We want to build a full-size humanoid robot for university and company labs that study walking, balance and getting up after a fall. They need about 30 a year from us. It should be adult-sized but under 1.85 m, and pass an 800 mm doorway with its arms down. Walking at 4 km/h on a flat indoor floor is enough. It will fall, so it has to get up from lying on its face without help. Count on twice its own weight on one foot when it lands, and half its weight on the end of one arm when it pushes itself up, along the forearm or across it.

It doesn't have to grasp anything yet, but each arm must carry 3 kg at its end, stretched out. Mass is 55 kg with battery, so two people can lift it. I want an hour and a half on a charge at an average of 320 W. Keep the supply under 60 V DC at all times, so lab staff can work on it without an electrician's ticket. It needs a stop on its body and another one that works from across the room. The labs hang it from a gantry by two standard M8 eye bolts (DIN 580).

Build cost should stay under 60,000 euros apiece, and I don't want much money tied up in tooling for a machine that will change. We have our own mills, lathes, laser cutter, press brake, welding bay and electronics bench. Nearby firms do casting, forging, extrusion, moulding in plastic and rubber, printing in plastic and metal, gears, plating, painting and circuit boards.

**Design reasoning**

**What standing, landing and getting up ask**

Twice 55 kg on one foot is 1,100 N; half the robot's weight on one hand is 270 N. To place a foot freely a leg needs six axes. An arm gets seven, so the elbow can move aside while the hand stays put. Three in the waist and two in the neck make 31. At 60,000 euros that leaves about 1,900 per axis with everything else included, so the drives decide both cost and mass.

**Thirty-one axes from four drives**

One drive size for all would be cheapest to stock, but the knee's bought parts weigh 1.46 kg, and 31 sets would come to 45 kg. A size for each joint would mean tiny batches. Four sizes serve: 2 knee, 6 large, 15 medium and 8 small, with 22 kg of bought parts.

Each is a frameless motor with a planetary reducer and a crossed roller output bearing. Strain-wave gears have less backlash, but cost too much at this budget and take landing shocks badly. A cable tube runs through every drive, because outside loops would catch when the robot falls. The suns must pass round that tube, which limits the ratio of a simple stage. Knee, hip pitch and hip yaw therefore have two stages; the others have stepped planets.

**Hips that fold the legs up**

To get up, the robot swings its legs backward over the hips until the feet stand beside the trunk. On a level pitch axis the knee, 66 mm to each side of the leg's middle and 164 mm from the robot's, would come up into the trunk, which is about 130 mm to each side at that height. We slope the axes 25° down and outward. Half a turn then points the thigh up and 50° outward, and hip roll brings the foot back in. The range is 170° backward.

The slope also gives room. Drive, plug and bend of the wires need 103 mm behind the mounting pad, and the pad is 61 mm from the hip centre. That is 164 mm, so on level axes the two sides would touch; along the slope there are 181.

On one leg, with the trunk leaning so that the other 47 kg stay over the pelvis' middle, hip roll holds 47 × 9.81 × 0.164 = 76 N m. A 20:1 drive lasts at 2.4 × 20 × 0.92 = 44 N m; the 40:1 version gives 83.

**Knee, calf and ankle**

In a deep squat each knee carries half of 46 kg at up to 0.372 m: 84 N m. The drive gives 154 N m at peak and 55 all day, so the robot can rise from a squat but not rest in one. At 4 km/h a knee that bends 60° and back in 0.55 s reaches 60π/0.55 = 343°/s; the drive runs at 1,700 × 6/25 = 408°/s.

Standing on one toe takes 59 × 9.81 × 0.146 = 85 N m at the ankle. Drives at the joint itself would be a large one and a medium one, 1.9 kg of bought parts at the end of the leg. Two medium drives in the calf have 1.3 kg of them, sit higher, and add up to 94 N m in pitch through cranks and rods. Turned against each other they roll the foot.

The rods bow round the drives. At 45° a rod carries 47/(0.056 × cos 45°) = 1,190 N, and the 22 mm bow of a 10 × 6 section sees 1,190 × 22/100 + 1,190/60 = 282 MPa. That reverses at every step, too much for aluminium in fatigue, so these rods are 42CrMo4. Shank, thigh frame and foot plate are 7075. The 5 mm foot plate bends with 1,165 × 25.5/333 = 89 MPa where it slopes down to the toe, when the landing load of the estimated 59.4 kg acts 50 mm ahead of the ankle.

**Waist and trunk**

The waist repeats the ankle's scheme: two drives side by side, with straight rods to a platform on the yaw drive. They give 160 N m in pitch. The trunk is a box of 4 mm front and back plates round milled seats for shoulders and neck. It is open enough for the boards, and the battery bolts to its back.

**Arms that carry and push**

With 3 kg at 0.641 m and an arm of about 4.5 kg, the shoulder holds 3 × 9.81 × 0.641 + 4.5 × 9.81 × 0.3 = 32 N m. At 26:1 a medium drive lasts at 17; at 52:1 it gives 33.5.

Pushing up at 59.4 kg, 291 N across the forearm makes 291 × 0.283 = 82 N m at its root. The small yaw drive's bearing has a 35 mm bore, so a second one of 50 mm bore in the forearm's collar takes most of this. The wrist's pitch drive sits in the forearm, 82 mm nearer the elbow, and works through a link. Rubber balls of 60 mm replace hands: they push in any direction and have no fingers to break.

**Under 60 volts, and stopping**

Fourteen lithium cells in series reach 58.8 V; fifteen would reach 63. Braking drives push the voltage up, so a chopper burns the surplus in a resistor from 59.25 V. The pack holds 51.8 × 9.5 = 492 Wh. Two switches in series feed the drives. The button on the back and the wireless receiver each open both, and they stay open until the computer rearms them.

**Thirty a year, without much tooling**

Castings would still need every bearing seat machined, so at 30 to 450 of a kind a year we mill and turn from stock. The trunk's front and back plates are laser-cut, and their shoulder dowel holes are reamed together with the seats; each set stays together. The shells and most covers are PA12, printed from powder and painted, since moulds for so many shells would never pay back. Only the soles and ball tips have moulds, simple two-part ones for rubber.

**Wires, assembly and service**

Four wires run from driver to driver down each limb, held on both sides of every joint so that no twist reaches a crimp. One short loop stays outside at each wrist, in a braided sleeve. Each drive is built and tested on the bench. The pelvis is assembled on its front wall, then trunk, neck and arms follow, then the hips and complete legs. The pelvis' back wall goes on last, so the plugs stay in reach. Covers come off with screws, except the hips' taped strips, which peel off.

**Check against the brief**

- Height under 1.85 m: met, 1.65 m.
- 800 mm doorway: met, 675 mm over the wrists with the arms 6° out.
- 55 kg: missed. We estimate 59.4 kg, 8% over, which also raises the landing load to 1,165 N and the push on one hand to 291 N. Will the buyer take 59.4 kg, or pay for lighter milled parts? Whether these can shed 4.4 kg must still be worked out.
- 3 kg on each arm: the elbow holds it, as even arm and load together at the ball would ask only 7.5 × 9.81 × 0.339 = 25 N m of its 33.5. The shoulder has only 4% in hand on an estimated arm, so it isn't shown until a finished arm is weighed. The ball has no fitting for a load, so it must be strapped on; as a strap can slip off, the ball's core needs a threaded socket, reached from the side so that the load hangs under the ball. Ahead of the ball it could use up what the shoulder has in hand. Stooping and reaching aside with both loads asks about 98 N m of waist yaw, which lasts at 37 and peaks at 103, so that is possible only for moments, and with 5% in hand on estimated masses it has to be tried on the robot. Missed in one posture: with the trunk level, turned to the side and pitched to its end, and both loaded arms stretched that way, waist yaw would need about 134 N m against 103. The controller must avoid it.
- 1.5 hours at 320 W: 492/320 = 1.54 h on paper; to be tested, as the margin is thin.
- Under 60 V: a full pack stays below it, at 58.8 V. Braking is to be tested, since the 4.7 ohm resistor takes no more than 59.25²/4.7 = 747 W at the chopper's threshold. Both knees can return up to 2 × 154 × 7.12 = 2,190 W, so the drivers must short their motors' windings before the rail reaches 60 V. A shorted knee still brakes, but no longer obeys the controller, so the landing test must include this.
- 4 km/h: to be tested.
- Landing load: to be tested on a complete leg. Hip roll then needs 2 × 76 = 152 N m of its 160, and the knee's 154 N m hold 1,165 N only while the force passes within 0.13 m of its axis, and the ankle's 94 only within 0.08 m, so the robot has to land on a nearly straight leg and not on its toe.
- Half its weight on one arm: along the forearm to be tested. Across it missed, as the wrist would need 291 × 0.073 = 21.2 N m and gives 19.3, and the elbow 291 × 0.339 = 99 and gives 80. A flatter ball must sit 8 mm nearer the wrist on the same bracket, for 291 × 0.065 = 18.9 N m, and the elbow needs the waist yaw's longer gears, which bear 103 against 291 × 0.331 = 96. That leaves 2% and 7% on an estimated mass, so both are to be tested at the robot's true weight.
- Getting up: to be tested. A straight arm can't push with 291 N across its length, which would ask 187 N m of a shoulder that gives 80. The hands must stay within 0.27 m of the shoulder axes and within 0.16 m of the upper arm's yaw axis, measured across the force.
- Two stops: the button is met. For the other one the robot carries the receiver; the hand transmitter comes on top, and its reach across a room is to be tested. There are no brakes, so a stopped robot sinks to the floor unless it hangs. The drivers must short the windings then too, even with their supply cut, to slow it; until tests show that it doesn't topple, it may walk only in the gantry.
- Gantry: there are two M8 sockets beside the neck, and DIN 580 allows 140 kg on each eye bolt in line. Missed at the seat: the bolts' 20 mm collars overhang the posts, which are 14 mm thick and must become 20. The sockets are 140 mm apart under a head 182 mm wide, so the slings need a spreader bar.
- 60,000 euros: not costed; the parts list and our own hours must be priced before release. Four drive sizes, planetary gears, stock metal and printed covers serve it.

**Open points**

The model that follows doesn't have these changes yet.

- Shorted windings, load socket, elbow gears, ball position and lifting posts: each holds up its release.
- Mass: holds it up too, until the buyer answers.

The wires wear too: those through the hip pitch drives twist by about 1,300° per metre at the ends of the range, and need replacing on a schedule.

design.py (build123d, millimetres) builds the pieces and their assembly, and ends with product, the parts list, where each made piece names the folder of its shop programs. Its other words: bodies: what moves as one, the first standing still; joins: how the copies of a body hold; joints: a tree, each at 0 in the pose drawn; loops: pins that close a linkage; couples: gears, screws, belts and cables; order: each copy with the way it comes from, and how far; show: about six seconds of the product at work; yearly: how many are made in a year; spec: the ratings, loads, sizes and flows of such a product; drives: what moves each axis; tools: tool points with their payload; balances: it walks, flies, swims or balances; harnesses: wires and cables with their ends, holds and runs, cut to length; tolerances: datums, sizes and fits that matter, by piece. Part 1 of 5:

FILE: design.py
"""Each link is drawn as on the standing robot: x forward, y to the left, z up, the origin on its joint."""
import math
from bisect import bisect
from collections import defaultdict
from contextlib import contextmanager
from dataclasses import dataclass, replace
from functools import cache
from itertools import accumulate

from build123d import *


# ---------------------------------------------------------------- fits and screws
SLIP = 0.06  # play of pilots and of drives in their sleeves, on the diameter
BOND = 0.06  # gap for retaining compound, on the diameter
TIGHT = 0.02  # rolling bearings are pressed with half of this, on the diameter
DRIVEN = 0.04  # press fit of rod bearings; wrapped bushes are sold this much larger than their H7 holes
RUNS = 0.02  # pins in bushes are f7
DOWEL_PLAY = 0.02  # a pair of dowels is pressed into one piece; the other piece is cut with a stock oversize reamer
LEAD = 0.5  # lead-in chamfers
# Screws in metal are set in medium threadlocker, which also seals the holes through the planet carriers
CLEAR = {2: 2.4, 2.5: 2.9, 3: 3.4, 4: 4.5, 5: 5.5, 6: 6.6}
HEAD = {2: 3.8, 2.5: 4.5, 3: 5.5, 4: 7, 5: 8.5, 6: 10}
PITCH = {2: 0.4, 2.5: 0.45, 3: 0.5, 4: 0.7, 5: 0.8, 6: 1}
FLATS = {2: 3, 2.5: 4, 3: 5.5, 4: 7}  # hexagon pillars
KEY = {2: 1.5, 2.5: 2, 3: 2.5, 4: 3, 5: 4, 6: 5}
UP, DOWN = (Align.CENTER, Align.CENTER, Align.MIN), (Align.CENTER, Align.CENTER, Align.MAX)
CUT, KEEP, QUARTER = Mode.SUBTRACT, Mode.INTERSECT, Rot(0, 0, 90)


# ---------------------------------------------------------------- the four sizes of drive
@dataclass(eq=False)
class Drive:
    """A hollow drive. Its output face lies on z = 0 and looks down; its body runs up the z axis."""
    name: str
    ratio: int
    bearing: tuple  # crossed roller bearing: bore, outside, width
    gear: tuple  # ring gear: inside, outside, length of both stages
    motor: tuple  # outside, stack, end winding, stator bore, rotor bore, slots
    rating: tuple  # motor: N m all day, N m peak, rpm
    ball: tuple  # rotor bearings: number, bore, outside, width
    tube: tuple  # cable tube: bore, outside
    bolts: tuple  # output: count, thread, circle
    mount: float  # thread of the four radial screws that hold the ring gear
    small: float  # thread of the board's screws
    plug_r: float  # the board's two sockets stand this far from the axis
    grams: tuple  # output bearing, ring gear, carrier, sun, stator, rotor
    wider: float = 0  # wider gears move the motor of this size back by as much

    def __post_init__(d):
        d.gear = (*d.gear[:2], d.gear[2] + d.wider)
        d.case = d.motor[0] + 4
        d.head = d.bearing[0] + 4
        d.nose = d.bearing[0] + d.bearing[2] + 4
        d.pilot = d.tube[1] + 8
        d.sun = d.tube[1] + 2.6
        d.plate = d.motor[0] + 1
        d.board = d.motor[0] - 2
        d.z_gear = LIP + d.bearing[2]
        d.z_mount = d.z_gear + max(2 + d.gear[2] / 2, 9)
        d.z_front = d.z_gear + d.gear[2] + 3.5
        d.z_stack = d.z_front + d.ball[3] + 4
        d.z_plate = d.z_stack + d.motor[1] + d.motor[2] + 1
        d.z_rear = d.z_plate - 1.5 - WAVE_H - d.ball[3]
        d.z_board = d.z_plate + 5
        d.lead_r = d.motor[0] / 2 - 4
        d.bolt_places = circle_of(d.bolts[0], d.bolts[2] / 2, 180 / d.bolts[0])
        d.dowel = (-d.bolts[2] / 2, 0)  # on the bolt circle, as thick as the bolts
        d.board_places = [polar(d.board / 2 - 1.3 * d.small - 0.2, a) for a in BOARD_SCREW_ANGLES]
        d.lead_places = [polar(d.lead_r, a) for a in PHASE_ANGLES]
        d.z_ties = d.z_board + BOARD_T + TIE_PILLAR


@dataclass(eq=False)
class Reducer:
    """The planetary in a drive. Its suns have to pass round the cable tube, so the smaller and the slower ones have stepped planets."""
    name: str
    size: Drive
    second_sun: float = 0  # two stages in one ring: pitch diameter of the second stage's sun
    step: float = 0  # stepped planets: pitch diameter of the step that drives the output ring
    most: float = math.inf  # N m that its teeth bear; the driver limits the current to it

    def __post_init__(g):
        ring, sun = g.size.gear[0], g.size.sun
        g.planet = (ring - sun) / 2
        g.output_ring = sun + g.planet + g.step
        second = 1 / (1 - ring * g.step / (g.planet * g.output_ring)) if g.step else 1 + ring / g.second_sun
        g.ratio = round((1 + ring / sun) * second)
        g.rated, g.peak = (round(min(g.most, torque * g.ratio * (0.86 if g.step else 0.92)), 1) for torque in g.size.rating[:2])


def polar(r, angle, about=(0, 0)):
    return about[0] + r * math.cos(math.radians(angle)), about[1] + r * math.sin(math.radians(angle))


def circle_of(count, r, start=0, about=(0, 0)):
    return [polar(r, start + k * 360 / count, about) for k in range(count)]


LIP = 4  # output face to bearing
HUB = 2  # the carrier ends this far inside the bearing
NIP = 0.2  # flange and ring gear stop this short of their seats, so they bear on the bearing's rings alone
DOWEL_IN = 3  # the output's dowel reaches this far into carrier and link
PILOT_H = 2
SUN_IN, SHAFT_OUT = 12, 1  # the sun's sleeve in the rotor shaft, and the shaft's end past the bearing plate
DOG_W, DOG_H = 4, 1.8  # two dogs on the sun gear lie in a slot across the rotor shaft
WAVE_H, WAVE_T, WAVE_FREE = 1.2, 0.3, 2  # a wave washer preloads the rotor's bearings with about 30 N; the front one is bonded in its seat, the rear one slides
STEADY_L, STEADY_WALL, STEADY_PLAY = 5, 1, 0.1  # a bush in the rotor shaft steadies the cable tube under its encoder disc
BOARD_T = 1.6
PHASE_ANGLES, PHASE_D, PHASE_HOLE, PHASE_SLEEVE = (70, 90, 110), 1.6, 1.75, 2.4
# Encoders, the same in every drive. The output's disc is read from above, over its outer track. The rotor's ring is read from outside,
# and the steel cup that carries it stands between the two magnets.
DISC_D, DISC_Z, DISC_T, OUTPUT_SENSOR_R = 29, 1.7, 2, 11.24
CUP_Z, CUP_BORE, CUP_D, RING_D, RING_Z, RING_H, ROTOR_SENSOR_R = 0.4, 30, 32, 35, 2, 2.6, 19.5
LINER_RIM = 1.2  # a nylon liner rounds the way from the cable tube over the driver
TIE_PILLAR, TIE_T, TIE_W, TIE_TAB, FINGER_Y, FINGER_H = 5, 3, 5, 8, 2, 10  # a plate over the driver takes the wires' twist off their crimps
KEY_W, KEY_H, KEY_L, KEY_ROOT = 10, 3, 6, 2.2  # keys on a housing lie in notches in the mouth of its sleeve
BOARD_SCREW_ANGLES = (45, 135, 270)
MOUNT_ANGLES = (45, 135, 225, 315)
# Bearings are catalogue sizes; motors, reducers and seals are bought in sizes that fill the drums
KNEE = Drive("Knee", 25, (80, 96, 8), (88, 98, 18), (100, 15, 6, 75, 62, 24), (2.4, 6.7, 1700), (6704, 20, 27, 4), (12, 14), (8, 5, 68), 4, 2.5, 24, (110, 290, 366, 10, 505, 177))
LARGE = Drive("Large", 20, (60, 76, 8), (70, 82, 18), (85, 23, 5.5, 63, 51, 18), (2.4, 6.7, 1600), (6704, 20, 27, 4), (12, 14), (6, 5, 48), 4, 2.5, 24, (90, 250, 226, 10, 460, 191))
MEDIUM = Drive("Medium", 24, (50, 66, 8), (57, 68, 15), (70, 10, 5, 51, 40, 18), (0.75, 2.1, 3500), (6703, 17, 23, 4), (10, 12), (6, 4, 40), 3, 2.5, 22, (80, 160, 134, 8, 192, 72))
SMALL = Drive("Small", 30, (35, 46, 5), (39, 48, 10), (50, 8, 4, 35, 26, 18), (0.25, 0.7, 5000), (6702, 15, 21, 4), (8, 10), (4, 3, 27), 3, 2, 19, (23, 62, 42, 6, 83, 33))
DRIVES = (KNEE, LARGE, MEDIUM, SMALL)
WAIST = replace(MEDIUM, wider=3, grams=(80, 180, 162, 9, 192, 72))
KNEE_GEARS = Reducer("Knee", KNEE, second_sun=29.7)  # 25 to 1
LARGE_GEARS = Reducer("Large", LARGE, second_sun=24.7)  # 20 to 1: hip pitch and yaw
SLOW_LARGE = Reducer("Slow large", LARGE, step=21.5, most=160)  # 40 to 1: hip roll, which holds 76 N m when the robot stands on one leg
MEDIUM_GEARS = Reducer("Medium", MEDIUM, step=15.5, most=47)  # 26 to 1: calves and arm yaw
SLOW_MEDIUM = Reducer("Slow medium", MEDIUM, step=18.2, most=80)  # 52 to 1: the waist's cranks, elbows and shoulders, which hold 32 N m with the payload at arm's length
WAIST_GEARS = Reducer("Waist", WAIST, step=18.5, most=103)  # 58 to 1: waist yaw, which holds 98 N m when the robot stoops and reaches aside with both payloads
SMALL_GEARS = Reducer("Small", SMALL, step=10.8)  # 32 to 1: wrists and neck
REDUCERS = (KNEE_GEARS, LARGE_GEARS, SLOW_LARGE, MEDIUM_GEARS, SLOW_MEDIUM, WAIST_GEARS, SMALL_GEARS)

# ---------------------------------------------------------------- skeleton
HIP_SLOPE, HIP_REACH = 25, 181  # the pitch axes slope down and outward from the pelvis' origin, and cross the roll axes
THIGH, SHANK, ANKLE_H = 372, 415, 54
WAIST_Z, SHOULDER_Y, SHOULDER_Z, NECK_Z = 118, 227, 340, 485
UPPER_ARM, ELBOW_X, FOREARM, BALL_AT = 302, 16, 266, 73
# Ranges from straight limbs; at rest the arms hang 6 degrees out, past the hips. The controller narrows the ranges where a limb would meet the trunk or another limb
RANGE = {"hip pitch": (-120, 170), "hip roll": (-45, 45), "hip yaw": (-45, 45), "knee": (0, 145), "ankle pitch": (-30, 45), "ankle roll": (-20, 20),
         "shoulder pitch": (-160, 160), "shoulder roll": (-10, 170), "arm yaw": (-120, 120), "elbow": (0, 130), "wrist yaw": (-90, 90), "wrist pitch": (-60, 60),
         "wrist roll": (-60, 60), "waist yaw": (-90, 90), "waist roll": (-30, 30), "waist pitch": (-30, 30), "neck yaw": (-90, 90), "neck pitch": (-25, 30)}
POSE = {"hip pitch": (142.5, 140.5), "hip roll": (-21, -23), "hip yaw": (4, -5.5), "knee": (116, 117.5), "shoulder pitch": (-7, 2), "shoulder roll": (121, 124),
        "arm yaw": (30, 50), "elbow": (30, 35.5), "wrist yaw": (18, 18), "waist roll": (-3, -3), "waist pitch": (1, 1), "neck pitch": (-9, -9)}

# ---------------------------------------------------------------- flanged drives, cranks and rods
CAN_D, CAN_WAIST, CAN_L = 84, 76, 93  # calf and waist drives
FLANGE_D, FLANGE_Z, FLANGE_T = 98, 27, 4
FLANGE_BOLTS = circle_of(6, 45.5, 30)
COVER_T, COVER_SCREWS = 3, circle_of(8, 38.7)
VENT_R, VENT_W, VENT_ARC = 20, 5, 32
NOTCH_ANGLES, NOTCH_W, NOTCH_DEPTH = (112.5, -112.5), 9, 11
GUARD_H, GUARD_SCREWS = 18, [polar(38, a) for a in (-90, -45, 0, 45, 90)]
CRANK_T, CRANK_HUB, CRANK_EYE = 8, 54, 16
BALL_D, BALL_L, BALL_NECK, BALL_SEAT = 13.6, 13, 8, 16  # spherical bearings of the rods
WASHER = (6.1, 12, 1.5)  # hardened, between a ball's neck and the aluminium
BALL_OUT = WASHER[2] + BALL_L / 2
POST_ROOT, POST_BLEND, POST_FOOT = 17.5, 4.2, 26  # the waist's rods stand on tapered posts: 100 MPa at the root at peak torque
ROD_T, ANKLE_ROD_T, ROD_EYE = 4.5, 6, 22
PIN_D, BUSH_D, BUSH_L, CROSS_D = 10, 12, 9, 22  # universal joints
BUSH_RIM_D, BUSH_RIM, CROSS_PLAY = 18, 1, 0.08  # the bushes' lined flanges take the thrust, with this play on each side; the widths of a joint scatter by 0.11 in all
TRUNNION_D, TRUNNION_T, TRUNNION_SCREWS, CHEEK_T = 29, 3, circle_of(6, 11), 8
END_PLAY, GRIP_H = 0.2, 3

# ---------------------------------------------------------------- pelvis and hips
HIP_PAD = 61  # roll axis to the pitch drive's output
SEAT_NOSE_D, SEAT_NOSE_L, SEAT_D, SEAT_L = 106, 30, 114, 76
SEAT_TIP_D, SEAT_TIP_L, SCALLOP = 94, 14, (41.5, -37, 81)  # seat and yoke make room for each other at 45 degrees inward
PELVIS_X, PELVIS_T, PELVIS_TOP, PELVIS_TOP_T = 58, 6, 45, 10
SEAT_SCREWS, SEAT_DOWELS, SPLICE_DOWEL = [(y, 66) for y in (-11, 0, 11)], [(-21, 66), (21, 66)], 6  # the dowels carry the leg
SEAT_STEP, SEAT_BOLTS = SEAT_NOSE_L + 4, [polar(49, s * a) for s in (1, -1) for a in (45, 75, 105, 135)]  # the pitch drive's flange
ROLL_FLANGE_Z, ROLL_BOLTS = 8, circle_of(8, 48, 22.5)  # the roll drive's flange
TOP_SCREWS = [(y, PELVIS_TOP - PELVIS_TOP_T / 2) for y in (-34, 0, 34)]
BUMPER_SCREWS, LUG_SCREWS, LUG_H = [(-17, 12), (17, 12), (0, -26)], [(-10, -49), (10, -49)], 16
HIP_DRUM_D, HIP_BAND_D, HIP_BAND_L, HIP_DRUM_BORE, HIP_DRUM_L, HIP_MIDDLE = 102, 106, 30, 96, 119, 69
LID_SCREW_ANGLES = (45, 135, 225, 315)
YOKE_R, YOKE_BACK, YOKE_IN, YOKE_FRONT, YOKE_TOP, YOKE_WAY, YOKE_FOOT, YAW_Z = 52, 62, 54, 72, -55, -64.5, -84, -68
REAR_CHEEK_T, REAR_CHEEK_Z = 9, (YOKE_TOP + YAW_Z) / 2
REAR_CHEEK_SCREWS, REAR_CHEEK_DOWELS = ([(y, REAR_CHEEK_Z) for y in row] for row in ((-30, -10, 10, 30), (-20, 20)))  # the dowels carry the roll torque
HIP_BEARING, HIP_BEARING_X = (20, 32, 7), 57
HIP_CAP_D, HIP_CAP_T, HIP_CAP_SCREWS = 60, 5, circle_of(3, 21, 90)

# ---------------------------------------------------------------- thigh, knee, shank, foot
SOCKET_D, SOCKET_L, SOCKET_FLOOR, SOCKET_MOUNT_R = 96, 120, 5, 47.5
SOCKET_SCREWS, SOCKET_DOWELS, SOCKET_MOUTH = [(x, y) for x in (-24, 24) for y in (-6, 6)], [(-15, 0), (15, 0)], 12
THIGH_HALF, THIGH_RIB_HALF = 12, 7
THIGH_SCREWS, SOCKET_SIDE_SCREWS = [(81, -223), (68, -154), (55, -112)], [(0, -94), (0, -164)]
# Sections of the thigh's skin: height, back, front, half width, front bevel, rear bevel, corner radius
THIGH_ROWS = [(-85, -52, 60, 52, 31, 30, 40), (-125, -52, 71, 53, 29, 26, 22), (-165, -52, 85, 53, 28, 24, 12), (-205, -47, 94, 47, 25, 22, 10), (-245, -21, 94, 34, 18, 17, 8), (-286, 24, 88, 19, 8, 8, 6)]
SKIN, RELIEF = 2.2, 0.8
KNEE_D, KNEE_HALF, KNEE_OUT, KNEE_FLOOR, KNEE_CROWN, KNEE_DISH = 149, 55, -45, 5, 11, 7.5
KNEE_CASE, KNEE_MOUNT_R, KNEE_VENT = 107, 53.3, (25, 4)
KNEE_SCREWS, KNEE_FLANGE_D, KNEE_FLANGE_BOLTS = circle_of(6, 67, 45), 128, circle_of(8, 59, 22.5)
# The knee's cup is thick under the thigh's struts, whose roots run down to its floor as buttresses
KNEE_BORE, KNEE_PAD_BORE, KNEE_PAD_ARC, KNEE_PAD_RAMP, BUTTRESS_D = KNEE_D - 6, 127, (-20, 138), 28, 220
KNEE_DUCT_D, KNEE_DUCT_R, KNEE_DUCT_ANGLE = 6.2, 69, 56  # the wires pass the turning housing inside the cup's wall
SHANK_HALF, KNEE_GAP = 8, 0.6
STRUT_HALF, STRUT_RAMP = 17, (FLANGE_D + 2, FLANGE_D + 16)  # the shank's two struts are deep, for the hip yaw's torque
CALF = {"upper": (11, -128), "lower": (18, -228)}
CALF_OUT, ANKLE_LEVER, ANKLE_HALF = 39, 56, 17
FOOT_PLAN = [(146, 23, 14), (132, 46, 40), (75, 56, 200), (-25, 44, 200), (-100, 52, 60), (-131, 32, 22)]
SIPE_PITCH, SIPE_W, SIPE_DEPTH = 12, 3, 6
TREAD_T, SOLE_T, FOOT_T, ARCH_H, ARCH = 3, 5, 5, 9, (-97, -79, 22, 40)
BLOCK_SCREWS = [(-31, 10), (-31, -10), (0, 10), (0, -10)]
POST_HALF, PIVOT_SCREWS = 16, [(x, z) for x in (-11.5, 11.5) for z in (-6.5, 6.5)]

# ---------------------------------------------------------------- waist, torso and head
PLATFORM_Z, PLATFORM_T = -42, 10
WAIST_LUG, WAIST_DRIVE_Z, WAIST_OUT = 24.5, 62, 12
WAIST_PIVOT, WAIST_CRANK, WAIST_ROD = (68, 57, -27), 68, 87  # crank and rod stay 37 degrees or more from a dead centre over the whole range
SPINE_Y, SPINE_NECK, SPINE_SILL, SPINE_TOP, FRAME_X, FRAME_T = WAIST_OUT + FLANGE_Z + FLANGE_T, (24, 131), 146, 178, 52, 4
SPINE_SCREWS, SHOULDER_SCREWS, NECK_SCREWS = (138, 170), (-27, -11, 6), (-24, 24)
SHOULDER_ENDS, SHOULDER_DOWELS, SHOULDER_DOWEL = (-43, 20), (-37, 15), 5  # the dowels carry the arm
SHOULDER_OUT, CONE_T, SHOULDER_DISC_T = 170, 2, 11
SHOULDER_SEAT_Y = SHOULDER_OUT - FLANGE_Z - FLANGE_T
NECK_PAD, NECK_SEAT_Z = 43, 380
SHELL_SCREWS, BLADE_SCREWS, SHOULDER_SEAM_Y = [(y, z) for y in (-88, 88) for z in (215, 325)], [(-138, 294), (138, 294)], 133
LIFT_Y, LIFT_Z, LIFT_W, LIFT_THREAD, LIFT_SCREWS = 70, 421, 20, 8, (-62, -51)  # sockets for two M8 eye bolts, DIN 580, by which the robot hangs upright
# Sections of the torso's skin: height, half width, depth of the back, depth of the chest, and how full back and chest are
TORSO_ROWS = [(55, 102, 68, 68, 3, 3.5), (100, 113, 84, 84, 3, 3.7), (155, 128, 103, 92, 3.3, 4), (230, 148, 120, 95, 3.3, 4), (300, 158, 128, 94, 3, 4),
              (345, 159, 123, 87, 3, 4), (385, 154, 102, 70, 3, 3.5), (410, 118, 76, 52, 2.8, 3), (426, 52, 50, 42, 2.2, 2.2)]
SHELL_T = 2.2
# The pack: two layers of 2 x 7 cells 21700 in holders (44 x 146 x 153) in a case of 2, and its protection board in the bevelled lower end
BATTERY, BATTERY_Z, BATTERY_BEVEL, POWER_KEY_Z = (48, 150, 190), 252, (18, 33), 208
BATTERY_SCREWS = [(y, BATTERY_Z + s * (BATTERY[2] / 2 + 6)) for y in (-50, 50) for s in (-1, 1)]
CHARGE_AT, CHARGE_PORT, PANEL_T = (-100.5, -56, 373), (-76, -BATTERY[1] / 2, 290), 3
CHARGE_SLOPE, CHARGE_DISH, CHARGE_FLATS = 34, (46, 58), 19  # the inlet stands square to the back in a shallow dish, where fingers reach round its cap
BRAKE_AT, BRAKE_SCREWS = (79, 250), [(-10.7, -19.85), (10.7, 19.85)]  # the feet of a 50 W aluminium-clad resistor
RADIO, RADIO_AT, RADIO_SCREWS = (18, 30, 50), (-80, 246), [(0, -29), (0, 29)]  # the receiver of the operator's stop switch
COMPUTER, COMPUTER_Z = (30, 104, 90), 232
COMPUTER_SCREWS = [(y, COMPUTER_Z + z) for y in (-57, 57) for z in (-36, 36)]
POWER_BOARD, POWER_Z, STANDOFF_L = (120, 90), 240, 8
POWER_SCREWS = [(x, y) for x in (-55, 0, 55) for y in (-40, 40)]
POWER_SOCKETS = {"J1": (-12, 30), "J2": (24, -36), "J3": (-24, -36), "J4": (48, 20), "J5": (-48, 20), "J6": (46, -28), "J7": (30, 28), "J8": (2, -19), "J9": (13, 30), "J10": (-32, 30), "J11": (48, 2), "J12": (-36, 39)}
LEG_AMPS, ARM_AMPS, SMALL_AMPS = 12, 8, 3  # slow fuses; every wire, contact and driver behind one bears as much without end
OUTLETS = {"J2": ("CAN1", LEG_AMPS), "J3": ("CAN2", LEG_AMPS), "J4": ("CAN3", ARM_AMPS), "J5": ("CAN4", ARM_AMPS), "J6": ("CAN5", ARM_AMPS), "J7": ("CAN5", SMALL_AMPS)}  # legs, arms, waist, neck: bus and fuse
TIES, PLATE_GRIPS = {"J2": (18, 132), "J3": (-18, 132), "J7": (25, 350)}, {"J6": (62, 190), "J9": (23, 310)}  # where the back plate holds the wires from these sockets
# Pillars on the back plate hold the arms' wires and the camera's coax far from their joints, so that 150 of axis share the turn
PILLAR_L, PILLARS = 60, {"left": (38, 348), "right": (-38, 348), "camera": (-24, 294)}
IMU_Z, FAN_Z, BATTERY_PLUG_Z, STOP_X, STOP_Z = 172, 318, 318, -88, 372
HEAD_X, HEAD_FLOOR, DECK_T, HEAD_TOP, HEAD_FULL = -22, 39, 5, 126, 2.5
HEAD_ROWS = [(z, -wide, wide, -back, ahead, HEAD_FULL) for z, wide, back, ahead in ((HEAD_FLOOR - 4, 83, 84, 84), (54, 90, 93, 94), (92, 91, 104, 96), (HEAD_TOP - 4, 85, 102, 88))]
HEAD_POSTS = [(HEAD_X + x, y) for x in (-50, 50) for y in (-36, 36)]
HEAD_SCREWS = [(x, y) for x in (-13, 13) for y in (-20, 14)]

# ---------------------------------------------------------------- arms
SHOULDER_DRUM_D, SHOULDER_DRUM_L, SHOULDER_MIDDLE, ARM_PAD, SHOULDER_CHEEK_T = 84, 93, 45, 62, 9
ARM_D, ARM_BULGE, ARM_NECK, ARM_NECK_HALF, ARM_SEAM = 81, 89, 38, 13, 88
ELBOW_DRUM_D, ELBOW_HALF, ELBOW_CHEEK_T, ELBOW_BASE, FOREARM_PAD = 80, 50, 7, (42, 53), 60
ARM_L = UPPER_ARM - ARM_PAD - ELBOW_BASE[1]
ARM_SCREWS, ARM_DOWELS, ARM_DOWEL, ARM_MOUTH = [(x, y) for x in (-12, 12) for y in (-8, 8)], [(-13, 0), (13, 0)], 4, 14
IDLER_SCREWS = [(x, sum(ELBOW_BASE) / 2) for x in (-36, -23, -10)]
DUCT_SCREWS = [(-28, 0), (28, 0)]
COLLAR_D, COLLAR_CUP, COLLAR_FLOOR = 70, 8.5, 5.5  # the forearm's bearing lies in the cup
SMALL_SLEEVE_D, SMALL_DRUM_L, SMALL_MIDDLE = 62, 68, 35
WRIST_DRIVE_Z, WRIST_OUT, WRIST_CRANK, PRONG, LINK_Y, LINK_T = -184, 38.5, 28, (33, 37.5), 43.5, 4.8
PIVOT_D, PIVOT_M, PIVOT_L, WRIST_POST = 8, 5, 5, 12  # the link's 1,380 N at the ends of its travel bend the post with 110 MPa
WRIST_BUSH_D, WRIST_BUSH_L, GROMMET = 10, 4, (3, 8.5, 4)
FOREARM_ROWS = [(61, -36.5, 36.5, -35, 35, 2.1), (115, -37, 37, -35.5, 35.5, 2.3), (170, -38, 38, -35, 35, 3.2), (194, -38, 38, -34.5, 34.5, 3.6),
                (207, -38, 38, -28.5, 28.5, 4), (216, -38, 38, -27.5, 27.5, 4)]  # the cover falls off in a blunt nose before the wrist
FOREARM_SCREW_Z, FOREARM_STEP_Z, PRONG_HALF = -72, -114, 8
FOREARM_HEM = [(45, 16), (30, 12), (25, 0, 14), (33, -20), (45, -24)]  # over the pitch drive's sleeve the cover ends where it is still 1 thick
RAIL_HALF, RAIL_IN, EAR_Y, EAR_Z, EAR_R = 11, 28, 25, -121, 3.5  # the covers' screws go into ears beside the rails
RAIL_SCREWS = [(-EAR_Y, EAR_Z), (EAR_Y, EAR_Z)]
TIP_D, TIP_BASE, CORE_D, CORE_L = 60, -47, 22, 40


# ---------------------------------------------------------------- features used throughout
def facing(origin, normal, x_dir=None):
    """The plane through origin that looks along normal."""
    return Plane(origin, x_dir=x_dir or ((0, 1, 0) if abs(normal[0]) > 0.99 else (1, 0, 0)), z_dir=normal)


def side(y):
    """A sketch plane with x and z as its two ways; it looks toward -y."""
    return Plane.XZ.offset(-y)


def front(x):
    """A sketch plane with y and z as its two ways; it looks toward +x."""
    return Plane.YZ.offset(x)


def level(z):
    return Plane.XY.offset(z)


def spots(plane, points, flip=False):
    """Places on a plane, their z out of it, or into it if flipped."""
    return [plane.location * Pos(*p) * Rot(180 * flip, 0, 0) for p in points]


def radial(r, z, angles):
    """Places on a cylinder about z, their z pointing outward."""
    return [Rot(0, 0, a) * Pos(r, 0, z) * Rot(0, 90, 0) for a in angles]


def outline(plane, corners):
    """A closed sketch through corners (u, v) or (u, v, radius)."""
    with BuildSketch() as sketch:
        points = [c[:2] for c in corners]
        turning = sum(a[0] * b[1] - a[1] * b[0] for a, b in zip(points, points[1:] + points[:1]))
        Polygon(*(points if turning > 0 else points[::-1]), align=None)
        for u, v, radius in (c for c in corners if len(c) > 2):
            fillet(sketch.vertices().sort_by_distance((u, v, 0))[0], radius)
    return plane * sketch.sketch


def oblong(u0, u1, v0, v1, radius=0):
    return [(u, v, radius) if radius else (u, v) for u, v in ((u0, v0), (u1, v0), (u1, v1), (u0, v1))]


def both_sides(half):
    """An outline that is symmetric about u = 0, from the corners of its right half."""
    return half + [(-c[0], *c[1:]) for c in half[::-1] if c[0]]


def slab(plane, corners, thickness, mode=Mode.ADD):
    extrude(outline(plane, corners), thickness, mode=mode)


def turned(corners, at=Plane.XY, mode=Mode.ADD):
    """Revolves a section of (diameter, z) or (diameter, z, corner radius) about the z axis of a plane."""
    revolve(at * outline(Plane.XZ, [(c[0] / 2, *c[1:]) for c in corners]), Axis(at.origin, at.z_dir), mode=mode)


def bosses(places, d, height):
    with Locations(*places):
        Cylinder(d / 2, height, align=UP)


def holes(places, d, depth, lead=0):
    with Locations(*places):
        Cylinder(d / 2, depth, align=DOWN, mode=CUT)
        if lead:
            Cone(d / 2, d / 2 + lead, lead, align=DOWN, mode=CUT)


def screw_holes(places, m, grip, above=0):
    """Clearance holes under the heads' seats, and counterbores above them."""
    holes(places, CLEAR[m], grip)
    if above:
        holes([p * Pos(0, 0, above) for p in places], HEAD[m] + 1, above)


def sunk_holes(places, m, grip, above=1):
    """Holes for countersunk screws whose tops lie at the places."""
    holes([p * Pos(0, 0, above) for p in places], CLEAR[m], grip + above, lead=1.12 * m + above - CLEAR[m] / 2)


def dowel_holes(places, d, depth, pointed=False):
    """Reamed H7; a twist drill leaves them pointed."""
    holes(places, d, depth, 0.3)
    drill_points(places * pointed, d - 0.2, depth)


def drill_points(places, d, depth):
    for place in places:
        turned([(0, -depth), (d, -depth), (0, -depth - 0.3 * d)], Plane(place), CUT)


def mount_places(d, r):
    """Tops of the radial screws that hold a drive in a sleeve of outer radius r."""
    return radial(r - 0.4, d.z_mount, MOUNT_ANGLES)


def output_holes(d, at, grip, above=0, bore=None):
    """What a link needs where it is bolted to the output of a drive that stands at a place: pilot recess, dowel hole, bolt holes, cable way."""
    holes([at], d.pilot, PILOT_H + 0.5, LEAD)
    dowel_holes([at * Pos(*d.dowel)], d.bolts[1], DOWEL_IN + 1)
    if bore != 0:
        holes([at], bore or d.tube[1] + 2, grip + above)
    screw_holes([at * p for p in spots(level(-grip), d.bolt_places, True)], d.bolts[1], grip, above)


def shape(plane, parts, blend=0):
    """A sketch united from discs (u, v, radius) and outlines, its hollow corners blended."""
    with BuildSketch() as sketch:
        for part in parts:
            if isinstance(part, tuple):
                with Locations(part[:2]):
                    Circle(part[2])
            else:
                add(outline(Plane.XY, part))
        face = sketch.face()
        hollow = [v for v in sketch.vertices() if blend and sum(face.is_inside((*p, 0)) for p in circle_of(36, 0.05, 3, (v.X, v.Y))) > 19]
        if hollow:
            fillet(hollow, blend)
    return plane * sketch.sketch


def keyed_outline(plane, d, count, play, reach):
    bars = [oblong(-reach, reach, (play / 2 - KEY_W) / 2, (KEY_W - play / 2) / 2)]
    return shape(plane, [(0, 0, (d.case - play) / 2), *bars, *[[c[::-1] for c in bars[0]]] * (count == 4)], KEY_ROOT)


def keyed_bore(d, at, mouth, depth, count=2):
    """A sleeve's bore for the drive that stands at a place, with the notches that take its torque."""
    plane = Plane(at).offset(mouth)
    holes(spots(plane, [(0, 0)], True), d.case, depth, LEAD)
    extrude(keyed_outline(plane, d, count, 0, d.case / 2 + 6), KEY_L, mode=CUT)


def lever(hub, eye):
    """Two discs (u, v, radius) and the web between their tangents."""
    heading = math.degrees(math.atan2(eye[1] - hub[1], eye[0] - hub[0]))
    spread = math.degrees(math.acos((hub[2] - eye[2]) / math.dist(hub[:2], eye[:2])))
    return [hub, eye, [polar(c[2], heading + s * spread, c) for c, s in ((hub, 1), (hub, -1), (eye, -1), (eye, 1))]]


def arc_slots(plane, count, r, width, arc, start=0):
    with BuildSketch() as sketch:
        for k in range(count):
            SlotArc(Edge.make_circle(r, start_angle=start + k * 360 / count - arc / 2, end_angle=start + k * 360 / count + arc / 2), width)
    return plane * sketch.sketch


def slot(plane, a, b, width):
    with BuildSketch() as sketch:
        SlotCenterPoint(((a[0] + b[0]) / 2, (a[1] + b[1]) / 2), b, width)
    return plane * sketch.sketch


def skin_section(x, y0, y1, z0, z1, n, mid):
    """A closed curve across x: y0 to y1 wide at height mid, z0 to z1 high; n is 2 for an ellipse and more for a fuller one."""
    y, half, edges = (y0 + y1) / 2, (y1 - y0) / 2, []
    for high in (z1 - mid, z0 - mid):
        turns = [k * math.pi / 400 for k in range(401)]
        fine = [Vector(x, y + half * math.copysign(abs(math.cos(t)) ** (2 / n), math.cos(t)), mid + high * round(math.sin(t), 12) ** (2 / n)) for t in turns]
        run = [0, *accumulate((b - a).length for a, b in zip(fine, fine[1:]))]
        marks = [(bisect(run, run[-1] * k / 12) - 1, run[-1] * k / 12) for k in range(1, 12)]
        points = [fine[0], *(fine[i] + (fine[i + 1] - fine[i]) * ((s - run[i]) / (run[i + 1] - run[i])) for i, s in marks), fine[-1]]
        edges.append(Edge.make_spline(points, [Vector(0, 0, math.copysign(run[-1] / 12, s * high)) for s in (1, -1)], parameters=list(range(13)), scale=False))
    return Wire(edges)


def skin(rows, at, wall=0, count=14):
    """A smooth solid along the x of a plane through rows (x, y0, y1, z0, z1, n, mid). With a wall: the room inside, open at both ends."""
    rows = [(*r, 0)[:7] for r in rows]
    if wall:
        near = [(rows[max(k - 1, 0)], rows[min(k + 1, len(rows) - 1)]) for k in range(len(rows))]
        rows = [(r[0] + (r is b) - (r is a), *(r[i] + wall * math.hypot(1, (b[i] - a[i]) / (b[0] - a[0])) * (1 if i % 2 else -1) for i in range(1, 5)), *r[5:]) for r, (a, b) in zip(rows, near)]
    steps = [math.hypot(b[0] - a[0], max(abs(v - u) for u, v in zip(a[1:5], b[1:5]))) for a, b in zip(rows, rows[1:])]
    rates = [[(v - u) / h for u, v in zip(a, b)] for a, b, h in zip(rows, rows[1:], steps)]
    slopes = [rates[0], *([2 * p * q / (p + q) if p * q > 0 else 0 for p, q in zip(a, b)] for a, b in zip(rates, rates[1:])), rates[-1]]
    starts, sections = [0, *accumulate(steps)], []
    for s in (i * starts[-1] / (count - 1) for i in range(count)):
        k = min(bisect(starts, s), len(steps)) - 1
        h = steps[k]
        t = (s - starts[k]) / h
        row = [(1 + 2 * t) * (1 - t) ** 2 * a + t * (1 - t) ** 2 * h * p + t * t * (3 - 2 * t) * b + t * t * (t - 1) * h * q for a, b, p, q in zip(rows[k], rows[k + 1], slopes[k], slopes[k + 1])]
        sections.append(at * skin_section(*row))
    return Solid.make_loft(sections)


# ---------------------------------------------------------------- standard parts
@cache
def make_cap_screw(m, length):
    with BuildPart() as screw:
        Cylinder(HEAD[m] / 2, m, align=UP)
        Cylinder(m / 2, length, align=DOWN)
        with BuildSketch(level(m)):
            RegularPolygon(KEY[m] / 2, 6, major_radius=False)
        extrude(amount=-0.55 * m, mode=CUT)
    return screw.part


@cache
def make_sunk_screw(m, length):
    with BuildPart() as screw:
        turned([(0, 0), (2.24 * m, 0), (m, -0.62 * m), (m, -length), (0, -length)])
        with BuildSketch():
            RegularPolygon(0.3 * m, 6, major_radius=False)
        extrude(amount=-0.44 * m, mode=CUT)
    return screw.part


@cache
def make_ring(bore, outside, width):
    """A bearing's ring, a bush, a magnet or a length of tube."""
    with BuildPart() as ring:
        turned([(bore, 0), (outside, 0), (outside, width), (bore, width)])
    return ring.part


@cache
def make_dowel(d, length):
    with BuildPart() as dowel:
        Cylinder(d / 2, length, align=UP)
        chamfer(dowel.edges().filter_by(GeomType.CIRCLE), d / 10)
    return dowel.part


@cache
def make_set_screw(m, length):
    with BuildPart() as screw:
        turned([(0, 0), (m, 0), (m, LEAD - length), (m - 2 * LEAD, -length), (0, -length)])
        with BuildSketch():
            RegularPolygon(m / 4, 6, major_radius=False)
        extrude(amount=-m / 2, mode=CUT)
    return screw.part


@cache
def make_insert():
    with BuildPart() as insert:
        turned(oblong(3, 4, -4, 0))
    return insert.part


def raceway(bore, outside, width, grooved, play=0):
    """The line between a bearing's rings. A ball bearing's balls run in a groove, so each ring holds the other along the axis."""
    land, middle = bore + 0.32 * (outside - bore) + play, width / 2
    groove = [(land, middle - 0.7), (land - 0.8, middle - 0.3), (land - 0.8, middle + 0.3), (land, middle + 0.7)]
    return [(land, 0), *groove * grooved, (land, width)]


@cache
def make_inner_ring(bore, outside, width, grooved=False):
    with BuildPart() as ring:
        turned([(bore, 0), *raceway(bore, outside, width, grooved), (bore, width)])
    return ring.part


@cache
def make_outer_ring(bore, outside, width, grooved=False):
    with BuildPart() as ring:
        turned([(outside, 0), *raceway(bore, outside, width, grooved, 0.1), (outside, width)])
    return ring.part


# ---------------------------------------------------------------- inside a drive
@cache
def make_lip_seal(d):
    with BuildPart() as seal:
        turned([(d.head, 2.6), (d.head + 2, 1.4), (d.nose, 1.4), (d.nose, 3.6), (d.nose - 2, 3.6), (d.nose - 2, 2.3), (d.head + 2.4, 2.3), (d.head, 3.4)])
    return seal.part


@cache
def make_ring_gear(g):
    """The reducer's case: the fixed ring, and a rear wall that seats the rotor's front bearing."""
    d = g.size
    inside, outside, _ = d.gear
    wall, top, seat, teeth = d.z_front - 1, d.z_front + d.ball[3], d.ball[2] + BOND / 2, step_height(d) if g.step else d.z_gear + 2.5
    with BuildPart() as ring:
        turned([(d.nose, d.z_gear), (outside, d.z_gear), (outside, wall + 2), (d.ball[2] + 4, wall + 2), (d.ball[2] + 4, top), (seat + 0.6, top), (seat, top - 0.3),
                (seat, d.z_front), (d.ball[2] - 2, d.z_front), (d.ball[2] - 2, wall), (inside, wall), (inside, teeth), (d.nose, teeth)])
        holes(radial(outside / 2, d.z_mount, MOUNT_ANGLES), d.mount, (outside - inside) / 2 - 0.4)
    return ring.part


def step_height(d):
    """Where stepped planets pass from the output ring to the fixed one."""
    return d.z_mount - d.mount / 2 - 0.3


@cache
def make_planet_carrier(g):
    """The reducer's output: a hub in the output bearing, with three planets in each of two stages, or with the output ring round four stepped planets."""
    d = g.size
    ring, bore, stage = d.gear[0], d.tube[1] + 1, (d.gear[2] - 3) / 2
    orbit, floor = (ring + d.sun) / 4, d.z_gear + 2
    with BuildPart() as carrier:
        turned([(bore, LIP + HUB), (d.bearing[0], LIP + HUB), (d.bearing[0], d.z_gear), (d.head, d.z_gear), (d.head, floor), (bore, floor)])
        if g.step:
            rise, rim = step_height(d), d.nose - 0.6
            turned([(bore, d.z_gear + 0.5), (rim, d.z_gear + 0.5), (rim, rise - 0.3), (g.output_ring, rise - 0.3), (g.output_ring, floor), (bore, floor)])
            bosses(spots(level(d.z_gear), circle_of(4, orbit)), g.step / 2, 3)
            bosses(spots(level(floor + 0.5), circle_of(4, orbit)), g.step - 1.6, rise - floor)
            bosses(spots(level(rise + 0.3), circle_of(4, orbit)), g.planet - 1.6, d.z_front - 2 - rise)
        else:
            turned(oblong(bore, g.second_sun + 0.8, floor, floor + 1 + stage))
            bosses(spots(level(d.z_gear), circle_of(3, orbit)), g.planet / 3, d.gear[2])
            bosses(spots(level(floor + 1), circle_of(3, (ring + g.second_sun) / 4)), (ring - g.second_sun) / 2 - 1.6, stage)
            bosses(spots(level(floor + 2.5 + stage), circle_of(3, orbit)), g.planet - 1.6, stage)
        holes(spots(level(LIP + HUB), d.bolt_places, True), d.bolts[1], d.bearing[2])
        holes(spots(level(LIP + HUB), [d.dowel], True), d.bolts[1] - TIGHT, DOWEL_IN)
    return carrier.part


@cache
def make_sun_gear(d):
    start = d.z_gear + 2.5 + d.gear[2] / 2
    with BuildPart() as sun:
        turned([(d.tube[1] + 0.6, start), (d.sun + 0.8, start), (d.sun + 0.8, d.z_front), (d.sun, d.z_front), (d.sun, d.z_front + SUN_IN), (d.tube[1] + 0.6, d.z_front + SUN_IN)])
        with BuildSketch(level(d.z_front)):
            Circle(d.ball[1] / 2 - 0.3)
            Circle(d.sun / 2 - 0.5, mode=CUT)
            Rectangle(d.ball[1], DOG_W, mode=KEEP)
        extrude(amount=DOG_H)
    return sun.part


@cache
def make_stator(d):
    outside, stack, winding, bore, _, slots = d.motor
    z0, z1 = d.z_stack, d.z_stack + stack
    with BuildPart() as stator:
        turned([(bore, z0), (outside, z0), (outside, z1), (bore, z1)])
        with BuildSketch(level(z0 - winding)):
            with PolarLocations((outside + bore) / 4 - 0.5, slots, start_angle=PHASE_ANGLES[1]):
                Rectangle((outside - bore) / 2 - 3.4, math.pi * bore / slots - 0.5)  # one coil on each tooth
        extrude(amount=stack + 2 * winding)
        bosses(spots(level(z1), d.lead_places), PHASE_D, d.z_board + BOARD_T + 1 - z1)  # phase leads, soldered into the driver
        bosses(spots(level(z1), d.lead_places), PHASE_SLEEVE, d.z_board - 1.5 - z1)  # their glass silk sleeves
    return stator.part


@cache
def make_rotor(d):
    with BuildPart() as rotor:
        turned(oblong(d.motor[4], d.motor[3] - 1.2, d.z_stack - 2, d.z_stack + d.motor[1] + 2))
    return rotor.part


@cache
def make_rotor_shaft(d):
    journal, step, seat = d.ball[1] + TIGHT / 2, d.ball[1] + 2.2, d.motor[4] - BOND
    z0, z1, end, bore = d.z_front + d.ball[3], d.z_stack + d.motor[1] / 2 + 1, d.z_plate + SHAFT_OUT, d.sun + BOND
    bush, waist = d.tube[1] + 2 * STEADY_WALL, d.tube[1] + 1
    with BuildPart() as shaft:
        turned([(bore, d.z_front + 0.3), (bore + 0.6, d.z_front), (journal - 0.6, d.z_front), (journal, d.z_front + 0.3), (journal, z0), (step, z0), (step, z0 + 1),
                (seat + 2, z0 + 1), (seat + 2, z0 + 2), (seat, z0 + 2), (seat, z1 - LEAD), (seat - 2 * LEAD, z1), (step, z1), (step, d.z_rear),
                (journal, d.z_rear), (journal, end - 0.3), (journal - 0.6, end), (bush + 0.6, end), (bush, end - 0.3), (bush, end - STEADY_L), (waist, end - STEADY_L),
                (waist, d.z_front + SUN_IN + LEAD), (bore, d.z_front + SUN_IN + LEAD)])
        slab(level(d.z_front), oblong(-journal, journal, -(DOG_W + BOND) / 2, (DOG_W + BOND) / 2), DOG_H, CUT)
    return shaft.part


@cache
def make_bearing_plate(d):
    """Closes the motor and seats the rear bearing. The driver touches only its three lugs, where it has no copper."""
    outside, seat, wall, floor = d.plate - BOND, d.ball[2] + RUNS, d.board + 0.6, d.z_plate + 1.5
    well, shoulder = CUP_D + 1, d.z_plate - 1.5
    with BuildPart() as plate:
        turned([(seat + 0.6, d.z_rear), (d.ball[2] + 3.6, d.z_rear), (d.ball[2] + 3.6, shoulder), (well + 2.4, shoulder), (well + 2.4, d.z_plate), (outside - 2 * LEAD, d.z_plate), (outside, d.z_plate + LEAD),
                (outside, d.z_board), (d.board - 4.6 * d.small, d.z_board), (d.board - 4.6 * d.small, floor), (well, floor), (well, d.z_plate), (d.ball[1] + 3, d.z_plate), (d.ball[1] + 3, shoulder),
                (seat, shoulder), (seat, d.z_rear + 0.3)])
        with BuildSketch(level(floor)) as room:
            Circle(wall / 2)
            for angle, place in zip(BOARD_SCREW_ANGLES, d.board_places):
                SlotCenterPoint(polar(wall / 2, angle), place, 2 * d.small - 0.6, mode=CUT)
            fillet([v for v in room.vertices() if math.hypot(v.X, v.Y) > wall / 2 - 0.01], KEY_ROOT)
        extrude(amount=d.z_board - floor, mode=CUT)
        holes(spots(level(d.z_board), d.board_places), d.small, 5)
        holes(spots(level(floor), d.lead_places), PHASE_SLEEVE + 0.8, 1.5)
    return plate.part


@cache
def make_output_flange(d, nose=0):
    hub, pilot, bore, tip, end = d.bearing[0] + TIGHT / 2, d.pilot - SLIP, d.tube[1] + BOND, -nose - PILOT_H, LIP + HUB - NIP
    with BuildPart() as flange:
        turned([(d.tube[0] + 2, tip), (pilot - 2 * LEAD, tip), (pilot, tip + LEAD), (pilot, -nose), (d.head, -nose), (d.head, LIP - 0.3), (d.head - 0.6, LIP), (hub, LIP),
                (hub, end - 0.3), (hub - 0.6, end), (bore + 0.6, end), (bore, end - 0.3), (bore, 0), (d.tube[0], 0), (d.tube[0], tip + 1)])
        screw_holes(spots(level(-nose), d.bolt_places, True), d.bolts[1], end + nose)
        dowel_holes(spots(level(-nose), [d.dowel], True), d.bolts[1], end + nose)
    return flange.part


@cache
def make_magnet_cup(d):
    """Soft steel: it carries the rotor's ring, and keeps that ring's field from the output's sensor."""
    bore, hub, seat, floor, top = d.ball[1] + BOND, d.ball[1] + 1.8, CUP_D - BOND, CUP_Z + 0.9, RING_Z + RING_H
    with BuildPart() as cup:
        turned([(bore, -1.5 - WAVE_H), (hub, -1.5 - WAVE_H), (hub, CUP_Z), (seat, CUP_Z), (seat, top), (CUP_BORE, top), (CUP_BORE, floor), (bore, floor)])
    return cup.part


def make_output_magnet(d):
    return make_ring(d.tube[1] + BOND, DISC_D, DISC_T)


def make_cable_tube(d):
    return make_ring(*d.tube, d.z_plate + DISC_Z + DISC_T)


def make_tube_bush(d):
    return make_ring(d.tube[1] + STEADY_PLAY, d.tube[1] + 2 * STEADY_WALL + DRIVEN, STEADY_L)


@cache
def make_wave_washer(d):
    wave = (WAVE_H - WAVE_T) / 2
    rims = [Edge.make_spline([(*polar(across / 2, a), wave + wave * math.cos(math.radians(3 * a))) for a in range(0, 360, 10)], periodic=True) for across in (d.ball[1] + 3, d.ball[2] - 0.4)]
    with BuildPart() as washer:
        extrude(Face.make_surface_from_curves(*rims), WAVE_T, dir=(0, 0, 1))
    return washer.part


@cache
def make_tie_plate(d):
    """A bar on two pillars. Wires from the cable tube are tied to its finger, and wires from a drum's slot to its tab."""
    ends, half = d.board_places[:2], TIE_W / 2
    bar, back = ends[0][1], FINGER_Y + TIE_T
    with BuildPart() as plate:
        extrude(slot(Plane.XY, *ends, TIE_W + 0.5), TIE_T)
        slab(front(-half), [(FINGER_Y, 0), (bar + TIE_TAB - 1, 0), (bar + TIE_TAB - 1, -1), (bar + TIE_TAB, -1), (bar + TIE_TAB, TIE_T, 1), (back, TIE_T, 1), (back, FINGER_H - 1),
                            (back + 1, FINGER_H - 1), (back + 1, FINGER_H), (FINGER_Y, FINGER_H, 1)], TIE_W)  # a lip at each end keeps the tie on
        screw_holes(spots(level(TIE_T), ends), d.small, TIE_T)
    return plate.part


@cache
def make_liner(d):
    bore, rim, top = d.tube[0] - 0.2, d.tube[1] + 2 * LINER_RIM, BOARD_T + 1.5
    with BuildPart() as liner:
        turned([(bore, -0.8), (d.tube[1] - BOND, -0.8), (d.tube[1] - BOND, BOARD_T), (rim, BOARD_T), (rim, top), (bore, top, 2)])
    return liner.part


@cache
def make_driver(d):
    with BuildPart() as board:
        Cylinder(d.board / 2, BOARD_T, align=UP)
        holes([Pos(0, 0, BOARD_T)], d.tube[1], BOARD_T)
        holes(spots(level(BOARD_T), d.board_places), d.small + 0.2, BOARD_T)
        holes(spots(level(BOARD_T), d.lead_places), PHASE_HOLE, BOARD_T)
    return board.part


def housing_bore(d):
    """The seats of a housing, from the rear to the nose: bearing plate, stator, ring gear, output bearing, seal."""
    stator, gear, bearing = d.motor[0] + BOND, d.gear[1] + BOND, d.bearing[1] + BOND / 2
    return [(d.plate + 0.6, d.z_board), (d.plate, d.z_board - 0.3), (d.plate, d.z_plate + LEAD), (stator, d.z_plate + BOND / 2), (stator, d.z_stack), (gear + 0.6, d.z_stack), (gear, d.z_stack - 0.3),
            (gear, d.z_gear - NIP), (bearing + 0.6, d.z_gear - NIP), (bearing, d.z_gear - NIP - 0.3), (bearing, LIP), (d.nose, LIP), (d.nose, 1.3), (d.nose + 0.6, 1)]


@cache
def make_housing(d, keys_at=1, count=2):
    """The housing of a drive that slides into a link, keyed to it."""
    outside, reach = d.case - SLIP, d.case / 2 + KEY_H
    with BuildPart() as housing:
        extrude(keyed_outline(level(keys_at), d, count, SLIP, reach + 1), KEY_L)
        turned([*housing_bore(d), (2 * reach, 1), (2 * reach, d.z_board)], mode=KEEP)
        nose = [(d.case - 0.6, 1), (d.case - 0.6, keys_at)] * (keys_at > 1)  # relieved where it stands out of the sleeve
        turned([*housing_bore(d), *nose, (outside, keys_at), (outside, d.z_board - LEAD), (outside - 2 * LEAD, d.z_board)])
        screw_holes(radial(d.case / 2, d.z_mount, MOUNT_ANGLES), d.mount, 4)
    return housing.part


@cache
def make_wrist_housing():
    """The wrist's yaw drive has a nose for a second, larger bearing, which takes the forearm's bending moment."""
    d, (bore, _, width) = SMALL, MEDIUM.bearing
    seat, inside = bore - BOND / 2, d.nose + 0.6
    with BuildPart() as housing:
        add(make_housing(d))
        turned([(inside, 1), (d.case - 0.6, 1), (d.case - 0.6, 0), (seat, 0), (seat, 0.3 - width), (seat - 0.6, -width), (inside, -width)])
    return housing.part


@cache
def make_hip_pitch_housing():
    """Its flange is bolted to a step in the hip seat, and has two flats to pass between the seat's pads."""
    d, outside, top = LARGE, LARGE.case - SLIP, SEAT_STEP + FLANGE_T
    with BuildPart() as housing:
        turned([*housing_bore(d), (outside - 2 * LEAD, 1), (outside, 1 + LEAD), (outside, SEAT_STEP), (SEAT_NOSE_D, SEAT_STEP), (SEAT_NOSE_D, top), (outside, top), (outside, d.z_board)])
        slab(Plane.XY, oblong(-d.case / 2 - 2, d.case / 2 + 2, -60, 60), d.z_board, KEEP)
        screw_holes(spots(level(top), SEAT_BOLTS), 4, FLANGE_T)
        sunk_holes(mount_places(d, d.case / 2), d.mount, 4)
    return housing.part

@cache
def make_hip_roll_housing():
    """Its flange is the first part of the hip drum's band."""
    d, outside = LARGE, LARGE.case - SLIP
    with BuildPart() as housing:
        turned([*housing_bore(d), (HIP_BAND_D - 2 * LEAD, 1), (HIP_BAND_D, 1 + LEAD), (HIP_BAND_D, ROLL_FLANGE_Z), (outside, ROLL_FLANGE_Z), (outside, d.z_board - LEAD), (outside - 2 * LEAD, d.z_board)])
        screw_holes(spots(level(5), ROLL_BOLTS, True), 4, ROLL_FLANGE_Z - 5, 4)
        sunk_holes(mount_places(d, d.case / 2), d.mount, 4)
    return housing.part


# ---------------------------------------------------------------- flanged drives, cranks, rods and universal joints
def flange_section(z=FLANGE_Z):
    top = z + FLANGE_T
    return [(FLANGE_D - 1, z), (FLANGE_D, z + LEAD), (FLANGE_D, top), (CAN_D - SLIP, top), (CAN_D - SLIP, top + 5)]


@cache
def make_flanged_housing(d=MEDIUM):
    """Shoulder pitch and waist yaw. The flange keeps its distance from the screws in the middle of the ring gear."""
    z = FLANGE_Z + d.wider / 2
    with BuildPart() as housing:
        turned([*housing_bore(d), (d.case - 1, 1), (d.case, 1 + LEAD), (d.case, z), *flange_section(z), (d.case + 1, z + 13), (d.case + 1, d.z_board)])
        sunk_holes(mount_places(d, d.case / 2), d.mount, 4)
        screw_holes(spots(level(z), FLANGE_BOLTS, True), 3, FLANGE_T)
    return housing.part


@cache
def make_motor_can():
    """Calf and waist drives stand in the open, so their housing also covers the driver and its plugs."""
    d = MEDIUM
    room = d.plate + 0.6
    with BuildPart() as can:
        turned([(room, CAN_L), *housing_bore(d), (CAN_D - 1, 1), (CAN_D, 1 + LEAD), (CAN_D, 12), (d.case, 17.5), (d.case, FLANGE_Z), *flange_section(), (CAN_WAIST, FLANGE_Z + 17),
                (CAN_WAIST, CAN_L - 17), (CAN_D - SLIP, CAN_L - 8), (CAN_D - SLIP, CAN_L)])
        screw_holes(spots(level(FLANGE_Z), FLANGE_BOLTS, True), 3, FLANGE_T)
        sunk_holes(mount_places(d, d.case / 2), d.mount, 4)
        holes(spots(level(1), GUARD_SCREWS, True), 3, 10)
        holes(spots(level(CAN_L), COVER_SCREWS), 2, 7)
        for angle in NOTCH_ANGLES:
            slab(level(CAN_L).rotated((0, 0, angle)), oblong(30, 50, -NOTCH_W / 2, NOTCH_W / 2), -NOTCH_DEPTH, CUT)
    return can.part


def vents(plane, depth):
    extrude(arc_slots(plane, 6, VENT_R, VENT_W, VENT_ARC, 15), -depth, mode=CUT)
    holes([plane.location], 9, depth)


@cache
def make_slotted_cover():
    with BuildPart() as cover:
        turned([(0, 1.5), (70, 1.5), (70, 0), (CAN_D, 0), (CAN_D, COVER_T), (0, COVER_T)])
        vents(level(COVER_T), COVER_T)
        screw_holes(spots(level(1), COVER_SCREWS), 2, 1, 2)
    return cover.part


@cache
def make_crank_guard():
    """Stands on the nose of a calf drive; the crank comes out through its open half."""
    with BuildPart() as guard:
        extrude(shape(level(-GUARD_H), [(0, 0, CAN_D / 2 + 0.5)]), 2)
        extrude(arc_slots(level(-GUARD_H), 1, 38, 9, 180), GUARD_H + 1)
        vents(level(2 - GUARD_H), 2)
        screw_holes(spots(level(4 - GUARD_H), GUARD_SCREWS, True), 3, GUARD_H, 4)
    return guard.part


def rod_post(plane, length):
    """A tapered post for a rod's ball, blended into the face that it stands on."""
    turned([(0, -1), (POST_FOOT - 0.4, -1), (POST_FOOT - 0.4, 0), (POST_ROOT, 0, POST_BLEND), (WASHER[1], length), (0, length)], plane)


@cache
def make_crank(radius, boss):
    with BuildPart() as crank:
        extrude(shape(level(-CRANK_T), lever((0, 0, CRANK_HUB / 2), (radius, 0, (POST_FOOT if boss else CRANK_EYE) / 2))), CRANK_T)
        if boss:
            rod_post(Plane((radius, 0, 0)), boss)
        output_holes(MEDIUM, Pos(), CRANK_T / 2, CRANK_T / 2, 18)
        holes([Pos(radius, 0, boss)], 6, 16 if boss else CRANK_T)
    return crank.part


def rod_length(which):
    return math.dist(CALF[which], (0, -SHANK))


@cache
def make_rod(length, bow):
    """A flat push rod from the origin down -y. Its bow clears the drives when the crank is up."""
    half, thick = 5, ANKLE_ROD_T if bow else ROD_T
    spine = [(0, 0), (-bow, -0.17 * length, 60), (-bow, -0.36 * length, 60), (-1, 42 - length, 60), (0, -length)] if bow else [(0, 0), (0, -length)]
    with BuildPart() as rod:
        web = [(x + half, *rest) for x, *rest in spine] + [(x - half, *rest) for x, *rest in spine[::-1]]
        extrude(shape(Plane.XY, [(0, 0, ROD_EYE / 2), (0, -length, ROD_EYE / 2), web], 12), thick / 2, both=True)
        holes(spots(level(thick / 2), [(0, 0), (0, -length)]), BALL_SEAT - DRIVEN, thick, 0.3)
    return rod.part


@cache
def make_rod_bearing_ball():
    with BuildPart() as ball:
        Sphere(BALL_D / 2)
        Cylinder(BALL_NECK / 2, BALL_L)
        Cylinder(3.02, BALL_D + 1, mode=CUT)
    return ball.part


@cache
def make_rod_bearing_race():
    with BuildPart() as race:
        Cylinder(BALL_SEAT / 2, ROD_T)
        Sphere(BALL_D / 2 + 0.04, mode=CUT)
    return race.part


@cache
def make_cross_bush():
    bore, outside = PIN_D + RUNS, BUSH_D + DRIVEN
    with BuildPart() as bush:
        turned([(bore, 0), (outside, 0), (outside, BUSH_L - BUSH_RIM), (BUSH_RIM_D, BUSH_L - BUSH_RIM), (BUSH_RIM_D, BUSH_L), (bore, BUSH_L, BUSH_RIM)])
    return bush.part


@cache
def make_cross(long, wide):
    """The middle of a universal joint: roll bushes along x, pitch bushes along y, whose flanges end this far out."""
    r, long, wide = CROSS_D / 2, long - BUSH_RIM, wide - BUSH_RIM
    with BuildPart() as cross:
        if long > r:
            extrude(shape(Plane.XY, [oblong(-long, long, -r + 2, r - 2), oblong(-r + 2, r - 2, -wide, wide)], 6), r - 2, both=True)
        else:
            slab(side(wide), oblong(-long, long, -r + 2, r - 2, 1), 2 * wide)
        for s in (1, -1):
            holes([facing((s * long, 0, 0), (s, 0, 0)).location], BUSH_D, long, LEAD)
            holes([facing((0, s * wide, 0), (0, s, 0)).location], BUSH_D, wide, LEAD)
    return cross.part


@cache
def make_pin(inner):
    """The roll pin between lugs that stand this far from the middle. A set screw bears in its waist."""
    pin, end, z = PIN_D - RUNS, inner + CHEEK_T, inner + CHEEK_T / 2
    with BuildPart() as part:
        turned([(0, -end), (pin - 2, -end), (pin, 1 - end), (pin, z - 2.7), (PIN_D - 1, z - 1.7), (PIN_D - 1, z + 1.7), (pin, z + 2.7), (pin, end - LEAD), (pin - 2 * LEAD, end), (0, end)])
    return part.part


@cache
def make_trunnion():
    """A flanged pivot pin; its flange lies on z = 0."""
    pin, length = PIN_D - RUNS, CHEEK_T + BUSH_L
    with BuildPart() as trunnion:
        turned([(0, -length), (pin - 2 * LEAD, -length), (pin, LEAD - length), (pin, 0), (TRUNNION_D, 0), (TRUNNION_D, TRUNNION_T), (14, TRUNNION_T), (13, TRUNNION_T + 1), (0, TRUNNION_T + 1)])
        screw_holes(spots(level(1), TRUNNION_SCREWS), 2.5, 1, TRUNNION_T - 1)
    return trunnion.part


def trunnion_holes(plane):
    holes([plane.location], PIN_D, CHEEK_T, LEAD)
    holes(spots(plane, TRUNNION_SCREWS), 2.5, CHEEK_T)


@cache
def make_cable_grip():
    """A slit rubber block that holds the wires between two joints; it stands on its face toward -y"""
    with BuildPart() as grip:
        Box(8.2, 2 * GRIP_H, 2 * GRIP_H)
        extrude(shape(Plane.XY, [(0, 0, 1.6), oblong(-0.3, 0.3, 0, 2 * GRIP_H)]), GRIP_H, both=True, mode=CUT)
    return grip.part


# ---------------------------------------------------------------- drums: a sleeve round one drive, bolted by its side to the output of the next
def pad_place(reach, middle):
    """Where the next drive stands on a drum."""
    return facing((-reach, 0, middle), (-1, 0, 0), (0, 0, 1)).location


def drum_neck(outside, middle, reach, half_wide, half_long):
    extrude(shape(level(middle), [(0, 0, outside / 2), oblong(-reach, 0, -half_wide, half_wide)], 6.5), half_long, both=True)


def pad_grip(inner, d, reach):
    return reach - inner.case / 2 - d.bolts[1] - (1.5 if d is MEDIUM else 0.5)


def pad_holes(inner, d, reach, middle, outside):
    """The screws go in through holes in the far wall, and lie below the bore. A slot leads the wires past the drive's end."""
    pad, grip = pad_place(reach, middle), pad_grip(inner, d, reach)
    holes([pad], d.pilot, PILOT_H + 0.5, LEAD)
    dowel_holes([pad * Pos(*d.dowel)], d.bolts[1], DOWEL_IN + 1)
    screw_holes([pad * p for p in spots(level(-grip), d.bolt_places, True)], d.bolts[1], grip, reach + outside)
    extrude(slot(Plane(pad), (0, 0), (inner.z_board + 7 - middle, 0), d.tube[0]), inner.case / 2 - 2 - reach, mode=CUT)
